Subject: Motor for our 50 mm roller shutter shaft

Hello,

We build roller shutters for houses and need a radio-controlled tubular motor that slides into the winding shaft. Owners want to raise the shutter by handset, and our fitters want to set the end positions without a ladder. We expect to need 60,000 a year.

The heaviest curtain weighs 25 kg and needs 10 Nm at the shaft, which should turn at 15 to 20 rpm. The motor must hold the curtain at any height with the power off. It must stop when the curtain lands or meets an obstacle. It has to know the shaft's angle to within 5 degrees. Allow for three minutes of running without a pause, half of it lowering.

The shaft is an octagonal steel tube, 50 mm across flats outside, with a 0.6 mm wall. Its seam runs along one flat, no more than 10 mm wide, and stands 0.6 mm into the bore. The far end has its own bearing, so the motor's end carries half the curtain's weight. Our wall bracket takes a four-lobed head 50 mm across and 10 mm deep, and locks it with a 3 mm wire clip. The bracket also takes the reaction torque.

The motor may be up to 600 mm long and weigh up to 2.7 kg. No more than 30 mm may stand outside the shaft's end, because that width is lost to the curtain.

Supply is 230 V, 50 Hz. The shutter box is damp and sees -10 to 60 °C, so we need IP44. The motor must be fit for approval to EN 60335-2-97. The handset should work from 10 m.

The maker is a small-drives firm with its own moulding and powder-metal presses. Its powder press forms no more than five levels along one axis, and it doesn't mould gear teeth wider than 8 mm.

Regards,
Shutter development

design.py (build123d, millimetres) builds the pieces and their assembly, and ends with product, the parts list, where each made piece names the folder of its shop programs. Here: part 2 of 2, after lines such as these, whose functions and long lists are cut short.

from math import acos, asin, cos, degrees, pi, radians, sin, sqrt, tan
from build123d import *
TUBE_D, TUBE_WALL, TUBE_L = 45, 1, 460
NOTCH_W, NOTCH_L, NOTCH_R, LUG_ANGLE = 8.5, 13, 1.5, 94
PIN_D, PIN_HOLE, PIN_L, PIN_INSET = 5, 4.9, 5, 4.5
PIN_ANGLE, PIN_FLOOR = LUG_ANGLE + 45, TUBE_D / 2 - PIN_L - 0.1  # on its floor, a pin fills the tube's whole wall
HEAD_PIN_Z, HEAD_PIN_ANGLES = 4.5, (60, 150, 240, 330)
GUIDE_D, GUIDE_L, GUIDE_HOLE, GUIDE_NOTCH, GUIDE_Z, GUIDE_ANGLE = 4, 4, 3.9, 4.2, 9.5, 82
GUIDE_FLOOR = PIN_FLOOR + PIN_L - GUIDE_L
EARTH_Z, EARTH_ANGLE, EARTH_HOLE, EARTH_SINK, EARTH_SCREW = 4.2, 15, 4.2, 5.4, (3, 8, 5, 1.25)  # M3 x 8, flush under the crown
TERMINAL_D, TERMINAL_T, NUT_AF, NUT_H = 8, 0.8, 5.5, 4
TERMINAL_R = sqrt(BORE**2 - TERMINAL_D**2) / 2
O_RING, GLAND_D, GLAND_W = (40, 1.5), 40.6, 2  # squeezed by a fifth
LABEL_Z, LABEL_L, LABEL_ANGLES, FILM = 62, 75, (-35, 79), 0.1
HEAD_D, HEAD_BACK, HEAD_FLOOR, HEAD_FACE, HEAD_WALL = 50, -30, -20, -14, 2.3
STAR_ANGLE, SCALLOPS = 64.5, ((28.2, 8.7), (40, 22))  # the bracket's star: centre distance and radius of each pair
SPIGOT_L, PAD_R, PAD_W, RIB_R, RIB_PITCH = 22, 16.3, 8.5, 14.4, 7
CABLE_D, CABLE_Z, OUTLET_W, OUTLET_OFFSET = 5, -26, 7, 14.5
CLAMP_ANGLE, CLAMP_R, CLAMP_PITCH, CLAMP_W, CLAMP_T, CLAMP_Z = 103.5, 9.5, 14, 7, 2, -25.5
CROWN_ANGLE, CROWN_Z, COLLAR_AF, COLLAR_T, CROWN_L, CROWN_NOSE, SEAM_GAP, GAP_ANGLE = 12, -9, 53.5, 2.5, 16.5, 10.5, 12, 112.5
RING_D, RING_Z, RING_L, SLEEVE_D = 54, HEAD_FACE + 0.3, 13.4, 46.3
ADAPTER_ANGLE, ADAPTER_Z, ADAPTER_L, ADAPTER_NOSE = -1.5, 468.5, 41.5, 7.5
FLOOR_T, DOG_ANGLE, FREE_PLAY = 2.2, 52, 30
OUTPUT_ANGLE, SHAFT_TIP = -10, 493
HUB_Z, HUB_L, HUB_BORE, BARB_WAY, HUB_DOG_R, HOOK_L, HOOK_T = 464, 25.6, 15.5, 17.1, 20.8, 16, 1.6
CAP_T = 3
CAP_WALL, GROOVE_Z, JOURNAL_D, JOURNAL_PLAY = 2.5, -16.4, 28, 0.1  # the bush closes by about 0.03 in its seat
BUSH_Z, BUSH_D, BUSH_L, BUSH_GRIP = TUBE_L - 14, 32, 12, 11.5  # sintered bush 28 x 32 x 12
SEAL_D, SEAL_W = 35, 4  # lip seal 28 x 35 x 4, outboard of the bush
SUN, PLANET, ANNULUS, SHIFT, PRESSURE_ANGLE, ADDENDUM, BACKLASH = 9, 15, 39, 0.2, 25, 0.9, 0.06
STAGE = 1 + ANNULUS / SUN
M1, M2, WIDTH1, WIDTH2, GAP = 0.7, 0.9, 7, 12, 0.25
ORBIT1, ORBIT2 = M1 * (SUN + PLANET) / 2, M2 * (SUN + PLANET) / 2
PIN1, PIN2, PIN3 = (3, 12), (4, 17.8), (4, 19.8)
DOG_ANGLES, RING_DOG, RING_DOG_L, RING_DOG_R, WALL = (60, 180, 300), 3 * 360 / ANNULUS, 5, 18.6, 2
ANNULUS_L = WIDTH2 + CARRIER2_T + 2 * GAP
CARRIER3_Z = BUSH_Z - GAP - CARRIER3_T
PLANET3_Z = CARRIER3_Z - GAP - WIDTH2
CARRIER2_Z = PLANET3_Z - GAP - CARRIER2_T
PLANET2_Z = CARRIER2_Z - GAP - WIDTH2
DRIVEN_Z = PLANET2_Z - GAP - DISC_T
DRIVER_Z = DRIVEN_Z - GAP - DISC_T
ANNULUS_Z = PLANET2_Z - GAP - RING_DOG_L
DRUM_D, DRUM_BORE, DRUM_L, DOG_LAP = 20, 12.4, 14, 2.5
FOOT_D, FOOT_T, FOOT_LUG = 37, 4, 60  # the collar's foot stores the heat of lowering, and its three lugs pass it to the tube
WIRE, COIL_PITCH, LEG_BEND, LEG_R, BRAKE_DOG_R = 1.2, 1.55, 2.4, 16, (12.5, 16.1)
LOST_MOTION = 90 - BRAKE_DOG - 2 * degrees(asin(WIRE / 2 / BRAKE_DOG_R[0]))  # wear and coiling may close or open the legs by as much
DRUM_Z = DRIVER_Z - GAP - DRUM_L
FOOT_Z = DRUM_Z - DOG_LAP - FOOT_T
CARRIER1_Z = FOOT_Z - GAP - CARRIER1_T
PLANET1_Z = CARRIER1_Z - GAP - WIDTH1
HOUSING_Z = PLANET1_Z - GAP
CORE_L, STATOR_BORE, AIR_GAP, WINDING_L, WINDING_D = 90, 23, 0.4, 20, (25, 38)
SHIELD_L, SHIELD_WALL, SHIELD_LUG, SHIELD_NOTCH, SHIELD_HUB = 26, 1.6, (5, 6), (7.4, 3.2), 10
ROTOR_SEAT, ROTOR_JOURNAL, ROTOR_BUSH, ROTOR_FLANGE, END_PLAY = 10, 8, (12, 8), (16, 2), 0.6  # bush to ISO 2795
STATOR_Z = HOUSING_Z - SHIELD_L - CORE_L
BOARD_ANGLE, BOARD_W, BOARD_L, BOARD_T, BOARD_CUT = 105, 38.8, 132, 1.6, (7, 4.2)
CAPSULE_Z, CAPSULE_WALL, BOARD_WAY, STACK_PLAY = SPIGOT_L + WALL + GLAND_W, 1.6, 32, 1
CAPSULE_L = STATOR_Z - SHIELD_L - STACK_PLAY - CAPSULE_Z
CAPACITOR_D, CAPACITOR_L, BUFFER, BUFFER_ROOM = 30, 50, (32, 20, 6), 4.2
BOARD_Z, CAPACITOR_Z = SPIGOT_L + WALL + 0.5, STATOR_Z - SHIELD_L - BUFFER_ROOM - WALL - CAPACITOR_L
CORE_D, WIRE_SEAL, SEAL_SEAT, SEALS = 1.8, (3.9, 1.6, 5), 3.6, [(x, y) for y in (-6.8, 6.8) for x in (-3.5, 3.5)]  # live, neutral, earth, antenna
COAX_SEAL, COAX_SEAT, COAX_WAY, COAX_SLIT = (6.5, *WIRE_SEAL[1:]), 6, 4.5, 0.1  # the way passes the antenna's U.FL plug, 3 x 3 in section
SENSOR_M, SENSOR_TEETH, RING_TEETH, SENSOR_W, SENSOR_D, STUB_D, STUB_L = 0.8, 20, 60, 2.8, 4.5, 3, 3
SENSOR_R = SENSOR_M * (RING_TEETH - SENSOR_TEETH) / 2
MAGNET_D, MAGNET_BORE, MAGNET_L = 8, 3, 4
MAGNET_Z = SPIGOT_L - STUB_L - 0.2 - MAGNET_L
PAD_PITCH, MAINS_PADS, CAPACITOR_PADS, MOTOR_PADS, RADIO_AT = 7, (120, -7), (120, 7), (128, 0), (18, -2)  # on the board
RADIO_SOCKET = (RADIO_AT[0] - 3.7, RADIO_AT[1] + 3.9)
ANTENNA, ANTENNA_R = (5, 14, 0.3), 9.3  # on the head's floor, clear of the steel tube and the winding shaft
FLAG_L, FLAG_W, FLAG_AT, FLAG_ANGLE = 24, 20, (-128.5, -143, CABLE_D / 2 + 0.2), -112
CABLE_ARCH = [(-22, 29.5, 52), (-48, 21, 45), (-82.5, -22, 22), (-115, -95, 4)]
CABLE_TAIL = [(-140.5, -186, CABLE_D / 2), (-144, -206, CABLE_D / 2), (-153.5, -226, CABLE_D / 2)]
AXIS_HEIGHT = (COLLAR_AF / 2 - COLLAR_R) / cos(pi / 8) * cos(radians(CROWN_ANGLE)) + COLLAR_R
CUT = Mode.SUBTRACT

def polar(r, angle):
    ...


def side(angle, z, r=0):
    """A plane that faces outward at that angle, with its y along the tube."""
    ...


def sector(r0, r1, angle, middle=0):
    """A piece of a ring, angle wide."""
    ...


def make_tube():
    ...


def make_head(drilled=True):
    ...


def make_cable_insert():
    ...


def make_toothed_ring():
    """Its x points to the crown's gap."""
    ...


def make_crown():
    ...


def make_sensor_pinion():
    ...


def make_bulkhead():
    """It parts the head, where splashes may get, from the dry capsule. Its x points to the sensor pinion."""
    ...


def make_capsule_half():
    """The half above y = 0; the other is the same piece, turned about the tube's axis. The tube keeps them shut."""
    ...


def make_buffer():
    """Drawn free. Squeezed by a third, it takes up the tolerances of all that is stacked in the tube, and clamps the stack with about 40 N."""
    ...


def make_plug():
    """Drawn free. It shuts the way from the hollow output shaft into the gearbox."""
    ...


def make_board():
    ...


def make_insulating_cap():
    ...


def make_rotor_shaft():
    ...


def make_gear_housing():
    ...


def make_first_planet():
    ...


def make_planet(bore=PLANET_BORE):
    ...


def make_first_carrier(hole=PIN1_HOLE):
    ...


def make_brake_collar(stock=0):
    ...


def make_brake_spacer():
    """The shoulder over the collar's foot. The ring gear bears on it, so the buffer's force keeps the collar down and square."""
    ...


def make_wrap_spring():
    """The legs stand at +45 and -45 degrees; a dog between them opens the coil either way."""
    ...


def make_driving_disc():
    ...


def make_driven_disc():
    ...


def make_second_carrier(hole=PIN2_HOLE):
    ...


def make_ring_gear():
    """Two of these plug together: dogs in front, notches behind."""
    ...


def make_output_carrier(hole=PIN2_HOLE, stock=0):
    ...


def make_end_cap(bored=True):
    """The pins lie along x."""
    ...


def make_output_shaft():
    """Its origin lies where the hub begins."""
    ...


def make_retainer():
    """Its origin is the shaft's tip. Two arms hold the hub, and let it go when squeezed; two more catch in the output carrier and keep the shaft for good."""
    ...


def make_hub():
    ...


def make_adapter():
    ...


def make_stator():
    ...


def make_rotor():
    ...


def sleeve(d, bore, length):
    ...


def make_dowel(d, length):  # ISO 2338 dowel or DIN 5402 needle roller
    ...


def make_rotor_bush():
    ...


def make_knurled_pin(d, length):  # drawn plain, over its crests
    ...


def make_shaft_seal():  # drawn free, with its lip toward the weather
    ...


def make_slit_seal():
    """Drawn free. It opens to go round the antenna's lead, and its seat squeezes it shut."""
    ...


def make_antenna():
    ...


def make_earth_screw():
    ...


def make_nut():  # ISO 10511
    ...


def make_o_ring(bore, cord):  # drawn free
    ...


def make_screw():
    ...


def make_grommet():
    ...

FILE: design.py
def make_terminal():
    with BuildPart() as p:
        with BuildSketch():
            Circle(TERMINAL_D / 2)
            Rectangle(3.4, 11, align=(Align.CENTER, Align.MIN))
            Circle(4.3 / 2, mode=CUT)
        extrude(amount=-TERMINAL_T)
        with Locations((0, 8.5, -1.9)):
            Cylinder(1.6, 5, rotation=(90, 0, 0))
    return p.part


def make_label():
    with BuildPart() as p:
        with BuildSketch():
            add(sector(TUBE_D / 2, TUBE_D / 2 + FILM, LABEL_ANGLES[1] - LABEL_ANGLES[0], sum(LABEL_ANGLES) / 2))
        extrude(amount=LABEL_L)
        fillet(p.edges().filter_by(lambda e: e.length < 2 * FILM), 1.5)
    return p.part


def make_flag():
    """Wrapped round the cable, which runs along x."""
    with BuildPart() as p:
        with BuildSketch() as s:
            Rectangle(FLAG_L, FLAG_W, align=(Align.MIN, Align.MIN))
            fillet(s.vertices().group_by(Axis.Y)[-1], 2.5)
        extrude(amount=0.2, both=True)
        with BuildSketch(Plane.YZ):
            Circle(CABLE_D / 2 + 0.2)
        extrude(amount=FLAG_L)
        with BuildSketch(Plane.YZ):
            Circle(CABLE_D / 2)
        extrude(amount=FLAG_L, mode=CUT)
    return p.part


def at(z, angle=0):
    """A piece's place on the motor's axis."""
    return Pos(0, -z, AXIS_HEIGHT) * Rot(90, 0, 0) * Rot(0, 0, angle)


def point(z, r=0, angle=0, across=0):
    return tuple((at(z, angle) * Pos(r, across)).position)


def heading(angle):
    x, up = polar(1, angle)
    return x, 0, up


def turned(stage):
    """The angle of a stage's carrier (0: the rotor) when the output stands as drawn."""
    return LUG_ANGLE + (OUTPUT_ANGLE - LUG_ANGLE + 120) * STAGE ** (3 - stage) - 120 * (stage == 3)


def orbit(stage, z):
    """The places of a stage's three planets."""
    roll = -ANNULUS / PLANET * (turned(stage) - LUG_ANGLE)
    return [at(z, turned(stage) + 120 * k) * Pos(ORBIT1 if stage == 1 else ORBIT2, 0) * Rot(0, 0, roll) for k in range(3)]


if __name__ == "__main__":
    stages = {1: orbit(1, PLANET1_Z), 2: orbit(2, PLANET2_Z), 3: orbit(3, PLANET3_Z)}
    sensor_turn = (CROWN_ANGLE + GAP_ANGLE - BOARD_ANGLE - 180) * RING_TEETH / SENSOR_TEETH
    sensor = at(0, BOARD_ANGLE + 180) * Pos(SENSOR_R, 0) * Rot(0, 0, sensor_turn)
    clamp = at(CLAMP_Z, CLAMP_ANGLE) * Pos(CLAMP_R, 0) * Rot(180, 0, 0)
    rear, front = at(STATOR_Z, LUG_ANGLE - 90) * Rot(180, 0, 0), at(STATOR_Z + CORE_L, LUG_ANGLE)
    board = at(BOARD_Z, BOARD_ANGLE) * Plane((0, BOARD_T / 2, 0), x_dir=(0, 0, 1), z_dir=(0, -1, 0)).location

    bulkhead, earth = at(SPIGOT_L, BOARD_ANGLE + 180), at(0) * side(EARTH_ANGLE, EARTH_Z).location

    pins = [(a, TUBE_L - PIN_INSET) for a in (PIN_ANGLE, PIN_ANGLE + 180)] + [(a, HEAD_PIN_Z) for a in HEAD_PIN_ANGLES]
    cap, bush, half, pin, screw = make_insulating_cap(), make_rotor_bush(), make_capsule_half(), make_knurled_pin(PIN_D, PIN_L), make_screw()
    annulus, planet1, planet2 = make_ring_gear(), make_first_planet(), make_planet()
    dowel1, dowel2, dowel3, antenna = make_dowel(*PIN1), make_dowel(*PIN2), make_dowel(*PIN3), HEAD_FLOOR + HEAD_WALL
    assembly = Compound(children=[
        at(0) * make_tube(),  # Tube-1
        at(0) * make_head(),  # Head-1
        clamp * make_cable_insert(),  # Cable insert-1
        *[clamp * Pos(0, way * CLAMP_PITCH / 2, CLAMP_T) * screw for way in (-1, 1)],  # Clamp screw
        at(HEAD_FLOOR) * make_grommet(),  # Grommet-1
        at(antenna) * Pos(ANTENNA_R, 0) * make_antenna(),  # Antenna-1
        at(0) * side(GUIDE_ANGLE, GUIDE_Z, GUIDE_FLOOR).location * make_knurled_pin(GUIDE_D, GUIDE_L),  # Guide pin-1
        earth * Pos(0, 0, TUBE_D / 2 + 0.05) * make_earth_screw(),  # Earth screw-1
        earth * Pos(0, 0, TERMINAL_R) * make_terminal(),  # Earth terminal-1
        earth * Pos(0, 0, TERMINAL_R - TERMINAL_T) * Rot(180, 0, 90) * make_nut(),  # Earth nut-1
        at(RING_Z, CROWN_ANGLE + GAP_ANGLE) * make_toothed_ring(),  # Toothed ring-1
        at(CROWN_Z, CROWN_ANGLE) * make_crown(),  # Crown-1
        sensor * Pos(0, 0, RING_Z) * make_sensor_pinion(),  # Sensor pinion-1
        sensor * Pos(0, 0, MAGNET_Z) * sleeve(MAGNET_D, MAGNET_BORE, MAGNET_L),  # Magnet-1
        bulkhead * make_bulkhead(),  # Bulkhead-1
        *[bulkhead * Pos(*xy, -WIRE_SEAL[2]) * sleeve(*WIRE_SEAL) for xy in SEALS[:3]],  # Wire seal
        bulkhead * Pos(*SEALS[3], -COAX_SEAL[2]) * make_slit_seal(),  # Slit seal-1
        *[at(z + GLAND_W / 2) * make_o_ring(*O_RING) for z in (SPIGOT_L + WALL, TUBE_L + GROOVE_Z)],  # O-ring
        *[at(CAPSULE_Z, BOARD_ANGLE + turn) * half for turn in (0, 180)],  # Capsule half
        board * make_board(),  # Board-1
        at(CAPACITOR_Z) * sleeve(CAPACITOR_D, 0, CAPACITOR_L),  # Capacitor-1
        at(STATOR_Z - SHIELD_L - (BUFFER_ROOM + BUFFER[2]) / 2) * make_buffer(),  # Buffer-1
        at(STATOR_Z, LUG_ANGLE) * make_stator(),  # Stator-1
        at(STATOR_Z) * make_rotor(),  # Rotor-1
        at(STATOR_Z, turned(0)) * make_rotor_shaft(),  # Rotor shaft-1
        *[end * cap for end in (rear, front)],  # Insulating cap
        *[end * Pos(0, 0, SHIELD_HUB - ROTOR_FLANGE[1]) * bush for end in (rear, front)],  # Rotor bush
        at(HOUSING_Z, LUG_ANGLE) * make_gear_housing(),  # Gear housing-1
        *[place * planet1 for place in stages[1]],  # First planet
        *[place * Pos(0, 0, GAP) * dowel1 for place in stages[1]],  # First pin
        at(CARRIER1_Z, turned(1)) * make_first_carrier(),  # First carrier-1
        at(DRUM_Z, LUG_ANGLE) * make_brake_collar(),  # Brake collar-1
        at(FOOT_Z + FOOT_T) * make_brake_spacer(),  # Brake spacer-1
        at(DRUM_Z + (WIRE + GAP) / 2, turned(1)) * make_wrap_spring(),  # Wrap spring-1
        at(DRIVER_Z, turned(1)) * make_driving_disc(),  # Driving disc-1
        at(DRIVEN_Z, turned(1)) * make_driven_disc(),  # Driven disc-1
        *[at(ANNULUS_Z + k * ANNULUS_L, LUG_ANGLE) * annulus for k in (0, 1)],  # Ring gear
        *[place * planet2 for place in stages[2] + stages[3]],  # Planet
        *[place * Pos(0, 0, GAP) * dowel2 for place in stages[2]],  # Planet pin
        *[place * Pos(0, 0, GAP) * dowel3 for place in stages[3]],  # Output pin
        at(CARRIER2_Z, turned(2)) * make_second_carrier(),  # Second carrier-1
        at(CARRIER3_Z, turned(3)) * make_output_carrier(),  # Output carrier-1
        at(CARRIER3_Z + 1) * make_plug(),  # Plug-1
        at(BUSH_Z) * sleeve(BUSH_D, JOURNAL_D, BUSH_L),  # Output bush-1
        at(TUBE_L + CAP_T - SEAL_W) * make_shaft_seal(),  # Shaft seal-1
        at(TUBE_L, PIN_ANGLE) * make_end_cap(),  # End cap-1
        *[at(0) * side(angle, z, PIN_FLOOR).location * pin for angle, z in pins],  # Knurled pin
        at(HUB_Z, OUTPUT_ANGLE) * make_output_shaft(),  # Output shaft-1
        at(SHAFT_TIP, OUTPUT_ANGLE) * make_retainer(),  # Retainer-1
        at(HUB_Z, OUTPUT_ANGLE) * make_hub(),  # Hub-1
        at(ADAPTER_Z, ADAPTER_ANGLE) * make_adapter(),  # Adapter-1
        at(LABEL_Z) * make_label(),  # Rating label-1
        Pos(*FLAG_AT) * Rot(0, 0, FLAG_ANGLE) * make_flag(),  # Cable flag-1
    ])

    forward, back = (0, -1, 0), (0, 1, 0)
    lag, lead = (OUTPUT_ANGLE - ADAPTER_ANGLE + way * FREE_PLAY / 2 for way in (-1, 1))
    planets = [(f"planet {stage}{'abc'[k]}", stage, f"First planet-{k + 1}" if stage == 1 else f"Planet-{3 * stage - 5 + k}", place)
               for stage in stages for k, place in enumerate(stages[stage])]
    shafts, inputs = ["rotor", "first carrier", "second carrier", "output"], ["rotor", "driven disc", "second carrier"]
    suns, rings = ["Rotor shaft-1", "Driven disc-1", "Second carrier-1"], ["Gear housing-1", "Ring gear-1", "Ring gear-2"]

    def copies(name, first, last):
        return [f"{name}-{n}" for n in range(first, last + 1)]

    def hinge(body, where, on="frame", **more):
        return {"name": body, "type": "hinge", "on": on, "moves": body, "at": where, "axis": forward, **more}

    def put(*names, way=forward, travel=30):
        return {"put": list(names), "from": way, "travel": travel}

    def made(name, material, finish, **more):
        return {name: {"folder": name.lower().replace(" ", "_"), "material": material, "finish": finish, **more}}

    def cable(d, finish, *points):
        spots = [Vector(p) for p in points]
        ways = [((spots[min(k + 1, len(spots) - 1)] - p).normalized() if k < len(spots) - 1 else Vector()) + ((p - spots[k - 1]).normalized() if k else Vector())
                for k, p in enumerate(spots)]
        return {"d": d, "finish": finish, "through": [["frame", tuple(p), tuple(way.normalized())] for p, way in zip(spots, ways)]}

    def on_board(x, y, height=0):
        return tuple((board * Pos(x, y, BOARD_T + height)).position)

    def through_seal(k):  # from the head into the capsule
        return [tuple((bulkhead * Pos(*SEALS[k], z)).position) for z in (-WIRE_SEAL[2] - 4, -WIRE_SEAL[2], WALL, 7)]

    def to_motor(k):  # over the capacitor, and through the cap's notch to the windings
        lane = 1.6 * (k - 1.5)
        return [*[on_board(x, lane, height) for x, height in ((BOARD_L - 1.5, 15), (BOARD_L + 4, 16.2), (CAPSULE_Z + CAPSULE_L - BOARD_Z - 1.5, 16.2))],
                *[point(STATOR_Z - z, r, LUG_ANGLE - 90, -lane) for z, r in ((SHIELD_L, 18.2), (WINDING_L + 2, 18), (WINDING_L - 1, 17))]]

    def core(colour, k):  # from the jacket's end, through its seal and under the board, to its pad
        x, y = MAINS_PADS[0], MAINS_PADS[1] + k * PAD_PITCH
        return cable(CORE_D, colour, point(0), *through_seal(k), on_board(x - 8, y, -7), on_board(x, y, -4), on_board(x, y, -BOARD_T))

    def motor_lead(colour, k):
        x, y = MOTOR_PADS[0], MOTOR_PADS[1] + k * PAD_PITCH
        return cable(1.4, colour, on_board(x, y), on_board(x, y, 5), *to_motor(k + 1))

    def capacitor_lead(k):
        x, y = CAPACITOR_PADS[0], CAPACITOR_PADS[1] + k * PAD_PITCH
        return cable(1.4, "white plastic", on_board(x, y, -BOARD_T), on_board(x + 1, y, -5), on_board(x + 12, 8 * k - 2, -6), on_board(CAPACITOR_Z - BOARD_Z, 8 * k - 2, -6))

    outlet, flag = at(CABLE_Z - 0.3, STAR_ANGLE + 90), Pos(*FLAG_AT) * Rot(0, 0, FLAG_ANGLE)
    mains = [point(0), point(HEAD_FACE), point(HEAD_FLOOR - 1), point(CABLE_Z + 0.2, CLAMP_R - 3.5, CLAMP_ANGLE), point(CABLE_Z + 0.2, CLAMP_R + 3.5, CLAMP_ANGLE),
             *[tuple((outlet * Pos(x, -OUTLET_OFFSET - 0.5)).position) for x in (13, 20)], *CABLE_ARCH,
             *[tuple((flag * Pos(x, 0)).position) for x in (-2, 0, FLAG_L, FLAG_L + 2)], *CABLE_TAIL]
    crimp = [point(z, r, EARTH_ANGLE) for z, r in ((14, 10.5), (17.5, 13), (19, 17), (17.5, TERMINAL_R - 1.9), (EARTH_Z + 11, TERMINAL_R - 1.9))]
    product = {
        "name": "Tubular roller shutter motor with radio, 12 Nm",
        "yearly": 60000,
        "pieces": {
            **made("Tube", "mild steel S235", "#eeeeec paint"),
            **made("Head", "PA6-GF30 V0", "#2f4f94 plastic"),
            **made("Cable insert", "PA6-GF30 V0", "#86d3f7 plastic"),
            **made("Toothed ring", "acetal (POM)", "#222222 plastic"),
            **made("Crown", "acetal (POM)", "#2b2b2b plastic"),
            **made("Sensor pinion", "PA6", "white plastic"),
            **made("Bulkhead", "PBT-GF30 V0", "black plastic"),
            **made("Capsule half", "PC V0", "black plastic"),
            **made("Buffer", "foam", "dark grey rubber"),  # self-adhesive, firm closed-cell silicone foam (100 kPa or more as squeezed), which bears the motor's heat
            **made("Board", "FR4", "green plastic"),
            **made("Rotor shaft", "alloy steel 42CrMo4", "steel"),
            **made("Insulating cap", "PBT-GF30 V0", "black plastic"),
            **made("Gear housing", "PBT-GF30", "white plastic"),
            **made("First planet", "PA6", "orange plastic"),
            **made("First carrier", "sintered steel", "steel"),
            **made("Brake collar", "sintered steel", "steel"),
            **made("Brake spacer", "mild steel S235", "steel"),
            **made("Wrap spring", "spring steel", "steel"),
            **made("Driving disc", "sintered steel", "steel"),
            **made("Driven disc", "sintered steel", "steel"),
            **made("Ring gear", "sintered steel", "steel"),
            **made("Planet", "sintered steel", "steel"),
            **made("Second carrier", "sintered steel", "steel"),
            **made("Output carrier", "sintered steel", "nickel"),
            **made("Plug", "rubber NBR", "black rubber"),
            **made("End cap", "PBT-GF30", "#2b2b2b plastic"),  # polyester, which doesn't swell off the bush in the damp
            **made("Output shaft", "alloy steel 42CrMo4", "zinc steel"),
            **made("Retainer", "acetal (POM)", "#ffd920 plastic"),
            **made("Hub", "PA6-GF30", "#222222 plastic"),
            **made("Adapter", "PA6-GF30", "#86d3f7 plastic"),
            "Stator": {"bought": "wound stator of a frameless two-pole capacitor motor 230 V 145 W, 0.16 Nm at 2580 rpm, class F, with thermal switch and an earth lead on its core", "material": "steel", "finish": "steel", "grams": 780},
            "Rotor": {"bought": "die-cast cage rotor of a frameless motor, 22.2 x 90", "material": "steel", "finish": "steel", "grams": 200},
            "Capacitor": {"bought": "motor run capacitor 4 uF 450 V, 30 x 50, self-healing and fail-safe, with leads", "material": "PP", "finish": "white plastic", "grams": 45},
            "Magnet": {"bought": "ring magnet 8 x 3 x 4, magnetised across, nickel plated", "material": "NdFeB", "finish": "nickel", "grams": 1.3},
            "Rotor bush": {"bought": "self-lubricating flanged bush 8 x 12 x 8, sized, filled with synthetic oil for 150 C", "material": "sintered bronze", "finish": "bronze"},
            "Output bush": {"bought": "self-lubricating bush 28 x 32 x 12, sized, filled with oil", "material": "sintered bronze", "finish": "bronze"},
            "First pin": {"bought": "ISO2338 3x12"},
            "Planet pin": {"bought": "needle roller DIN 5402, 4 x 17.8, sorted 0 to -0.002, 60 HRC", "material": "bearing steel 100Cr6", "finish": "steel"},
            "Output pin": {"bought": "needle roller DIN 5402, 4 x 19.8, sorted 0 to -0.002, 60 HRC", "material": "bearing steel 100Cr6", "finish": "steel"},
            "Antenna": {"bought": "self-adhesive flex antenna 2.4 GHz, 14 x 5, with 100 mm of RG178 lead and a U.FL plug", "material": "FR4", "finish": "black plastic"},
            "Knurled pin": {"bought": "knurled pin 5 x 5", "material": "stainless steel 303", "finish": "blackened steel"},
            "Guide pin": {"bought": "knurled pin 4 x 4", "material": "stainless steel 303", "finish": "steel"},
            "Earth screw": {"bought": "countersunk screw M3x8, small head of 5, cross recess", "material": "stainless steel 304", "finish": "steel",
                            "threads": [{"male": True, "d": EARTH_SCREW[0], "pitch": 0.5, "from": [0, 0, -EARTH_SCREW[3]], "to": [0, 0, -EARTH_SCREW[1]]}]},
            "Earth nut": {"bought": "ISO10511 M3"},
            "O-ring": {"bought": "ORING 40x1.5", "material": "rubber NBR"},
            "Shaft seal": {"bought": "radial shaft seal G 28 x 35 x 4", "material": "rubber NBR", "finish": "black rubber"},
            "Wire seal": {"bought": "single wire seal 3.9 x 5 for a 3.6 cavity and a 1.8 core", "material": "silicone", "finish": "grey rubber"},
            "Slit seal": {"bought": "slit cable seal 6.5 x 5 for a 6 cavity and a 1.8 lead with its plug on", "material": "silicone", "finish": "grey rubber"},
            "Clamp screw": {"bought": "TAPPING 2.9x9.5"},
            "Grommet": {"bought": "cable grommet, bore 4, for a hole of 8", "material": "rubber EPDM", "finish": "black rubber"},
            "Earth terminal": {"bought": "toothed ring terminal, 8 across, hole 4.3, crimped", "material": "brass C260", "finish": "tin"},
            "Rating label": {"bought": "self-adhesive film label 75 x 45", "material": "PET", "finish": "#d6d7dc plastic", "flexible": True},
            "Cable flag": {"bought": "self-adhesive cable flag label", "material": "PET", "finish": "#ece8e6 plastic", "flexible": True},
        },
        "bodies": {
            "frame": ["Tube-1"],
            "rotor": ["Rotor-1", "Rotor shaft-1"],
            "first carrier": ["First carrier-1", *copies("First pin", 1, 3), "Driving disc-1"],
            "brake spring": ["Wrap spring-1"],
            "driven disc": ["Driven disc-1"],
            "second carrier": ["Second carrier-1", *copies("Planet pin", 1, 3)],
            "output": ["Output carrier-1", *copies("Output pin", 1, 3), "Plug-1", "Output shaft-1", "Retainer-1", "Hub-1"],
            "adapter": ["Adapter-1"],
            "crown": ["Toothed ring-1", "Crown-1"],
            "sensor": ["Sensor pinion-1", "Magnet-1"],
            **{body: [copy] for body, _, copy, _ in planets},
        },
        "joins": [
            ["Rotor-1", "Rotor shaft-1", "press"], ["Output bush-1", "End cap-1", "press"], ["Shaft seal-1", "End cap-1", "press"],
            *[[f"Rotor bush-{n}", f"Insulating cap-{n}", "press"] for n in (1, 2)],
            *[[name, "First carrier-1", "press"] for name in copies("First pin", 1, 3)],
            *[[name, "Second carrier-1", "press"] for name in copies("Planet pin", 1, 3)],
            *[[name, "Output carrier-1", "press"] for name in copies("Output pin", 1, 3)],
            *[[name, "End cap-1", "press"] for name in copies("Knurled pin", 1, 2)],
            *[[name, "Head-1", "press"] for name in (*copies("Knurled pin", 3, 6), "Guide pin-1")],
            *[[name, "Bulkhead-1", "press"] for name in (*copies("Wire seal", 1, 3), "Slit seal-1")],
            ["Plug-1", "Output carrier-1", "press"],
            ["Grommet-1", "Head-1", "snap"], ["Crown-1", "Toothed ring-1", "snap"], ["Retainer-1", "Output carrier-1", "snap"], ["Hub-1", "Retainer-1", "snap"],
            ["Adapter-1", "Hub-1", "snap"],  # the hooks hold it endwise only, and it turns under them through its free play
            ["Magnet-1", "Sensor pinion-1", "glue"], ["Rating label-1", "Tube-1", "glue"], ["Buffer-1", "Insulating cap-1", "glue"], ["Antenna-1", "Head-1", "glue"],
        ],
        "joints": [
            *[hinge(body, point(z)) for body, z in zip(shafts, (STATOR_Z + CORE_L / 2, DRUM_Z, CARRIER2_Z, BUSH_Z + BUSH_L / 2))],
            *[hinge(body, tuple(place.position), shafts[stage]) for body, stage, _, place in planets],
            hinge("brake spring", point(DRUM_Z + DRUM_L / 2), holds_by=["Wrap spring-1", "Brake collar-1"]),
            hinge("driven disc", point(DRIVEN_Z)),
            hinge("adapter", point(ADAPTER_Z + 20), "output", range=[lag, lead]),
            hinge("crown", point(RING_Z / 2)),
            hinge("sensor", tuple(sensor.position)),
        ],
        "stops": [{"joint": "adapter", "at": end, "between": ["Adapter-1", "Hub-1"]} for end in (lag, lead)],
        "followers": [{"joint": "brake spring", "between": ["Wrap spring-1", "Driving disc-1"], "pushed": True},
                      {"joint": "driven disc", "between": ["Driven disc-1", "Wrap spring-1"], "pushed": True}],
        "couples": [
            *[{"follows": shafts[stage], "drive": inputs[stage - 1], "ratio": 1 / STAGE, "planet": True, "between": [copy, suns[stage - 1]]}
              for _, stage, copy, _ in planets[::3]],
            *[{"follows": body, "drive": shafts[stage], "ratio": -ANNULUS / PLANET, "planet": True, "between": [copy, rings[stage - 1]]}
              for body, stage, copy, _ in planets],
            {"follows": "sensor", "drive": "crown", "ratio": RING_TEETH / SENSOR_TEETH, "between": ["Sensor pinion-1", "Toothed ring-1"]},
        ],

        "cables": [
            cable(CABLE_D, "black rubber", *mains),
            core("brown plastic", 0), core("blue plastic", 1),
            # the cable's earth and that of the stator's core share the terminal's crimp; they are green and yellow
            cable(CORE_D, "green plastic", point(0), point(8, 6, EARTH_ANGLE), *crimp),
            cable(CORE_D, "green plastic", *crimp[::-1], *through_seal(2), *[on_board(x, -13.5, 5) for x in (24, 28, BOARD_L - 16, BOARD_L - 12)], *to_motor(0)),
            motor_lead("blue plastic", 0), motor_lead("brown plastic", 1), motor_lead("black plastic", 2), capacitor_lead(0), capacitor_lead(1),
            cable(CORE_D, "grey plastic", point(antenna + ANTENNA[2], ANTENNA_R), point(HEAD_FACE, ANTENNA_R), *through_seal(3), on_board(*RADIO_SOCKET, 2.5)),  # coaxial
        ],
        "order": [
            {"group": "rotor", "steps": [put("Rotor shaft-1"), put("Rotor-1", way=back, travel=130)]},
            {"group": "rear cap", "steps": [put("Insulating cap-1"), put("Rotor bush-1"), put("Buffer-1", way=back)]},
            {"group": "front cap", "steps": [put("Insulating cap-2"), put("Rotor bush-2", way=back)]},
            {"group": "motor", "steps": [put("Stator-1"), put("@rotor", travel=150), put("@rear cap", way=back, travel=40), put("@front cap", travel=45)]},
            {"group": "stage 1", "steps": [put("First carrier-1"), put(*copies("First pin", 1, 3), way=back), put(*copies("First planet", 1, 3), way=back)]},
            {"group": "stage 2", "steps": [put("Second carrier-1"), put(*copies("Planet pin", 1, 3), way=back), put(*copies("Planet", 1, 3), way=back)]},
            {"group": "stage 3", "steps": [put("Output carrier-1"), put("Plug-1", way=back), put(*copies("Output pin", 1, 3), way=back), put(*copies("Planet", 4, 6), way=back)]},
            {"group": "brake", "steps": [put("Brake collar-1"), put("Wrap spring-1"), put("Driving disc-1"), put("Driven disc-1"), put("Brake spacer-1")]},
            # stacked and greased on the bench, output down, so that the planets stay on their pins; then run in
            {"group": "drive", "steps": [put(name, way=back, travel=40) for name in (
                "@stage 3", "Ring gear-2", "@stage 2", "Ring gear-1", "@brake", "Gear housing-1", "@stage 1", "@motor")]},
            {"group": "end cap", "steps": [put("End cap-1"), put("Output bush-1", way=back), put("Shaft seal-1"), put("O-ring-2", way=back)]},
            {"group": "sensor", "steps": [put("Sensor pinion-1"), put("Magnet-1")]},
            # the antenna's plug goes through the empty seat first; the slit seal is then laid round its lead and pushed home
            {"group": "bulkhead", "steps": [put("Bulkhead-1"), put(*copies("Wire seal", 1, 3), "Slit seal-1", way=back), put("O-ring-1")]},
            {"group": "capsule", "steps": [put("Capsule half-1"), *[put(name, way=heading(BOARD_ANGLE - 90), travel=40) for name in ("Board-1", "Capacitor-1")]]},
            put("Head-1"), put("Grommet-1", way=back), put("Cable insert-1", way=back), put(*copies("Clamp screw", 1, 2), way=back),
            put("Antenna-1", travel=45), put("@sensor", travel=50), put("Toothed ring-1", travel=55), put("Guide pin-1", way=heading(GUIDE_ANGLE), travel=10),
            put("Earth nut-1"), put("Earth terminal-1"), put("@bulkhead"), put("@capsule"),
            # in a trough, the motor's leads are soldered while the capsule lies open; the tube then slides over the wired train
            put("@drive"), put("Capsule half-2", way=heading(BOARD_ANGLE - 90), travel=40), put("Tube-1", travel=470), put("@end cap", travel=35),
            *[put(f"Knurled pin-{n + 1}", way=heading(angle), travel=10) for n, (angle, _) in enumerate(pins)],
            put("Earth screw-1", way=heading(EARTH_ANGLE), travel=12), put("Crown-1", travel=480), put("Rating label-1", way=heading(sum(LABEL_ANGLES) / 2)),
            put("Output shaft-1"), put("Retainer-1", travel=60), put("Hub-1", travel=35), put("Adapter-1", travel=35), put("Cable flag-1", way=(0, 0, 1)),
        ],
        "show": [
            {"move": {"rotor": -lag * STAGE**3, "adapter": lag}, "seconds": 0.3, "steady": True},
            {"move": {"rotor": (360 - lag) * STAGE**3, "crown": 360}, "seconds": 3.5, "steady": True},
            {"move": {"rotor": (180 - lag) * STAGE**3, "crown": 180}, "seconds": 1.8, "steady": True},
            {"move": {"rotor": (180 - lead) * STAGE**3, "adapter": lead}, "seconds": 0.3, "steady": True},
        ],
        "spec": {"volts": 230, "watts": 145, "ip": 44, "grams": 2400, "loads": [{"joint": "output", "newton_metres": 12}],
                 "work": [{"drive": "rotor", "by": "motor", "out": "output", "travel": (360 / STAGE - LOST_MOTION) / STAGE**2, "newtons": 12000, "rated": 160}]},
        "stands": False, "mounted": ["Head-1"], "part_of": "roller shutter",
    }
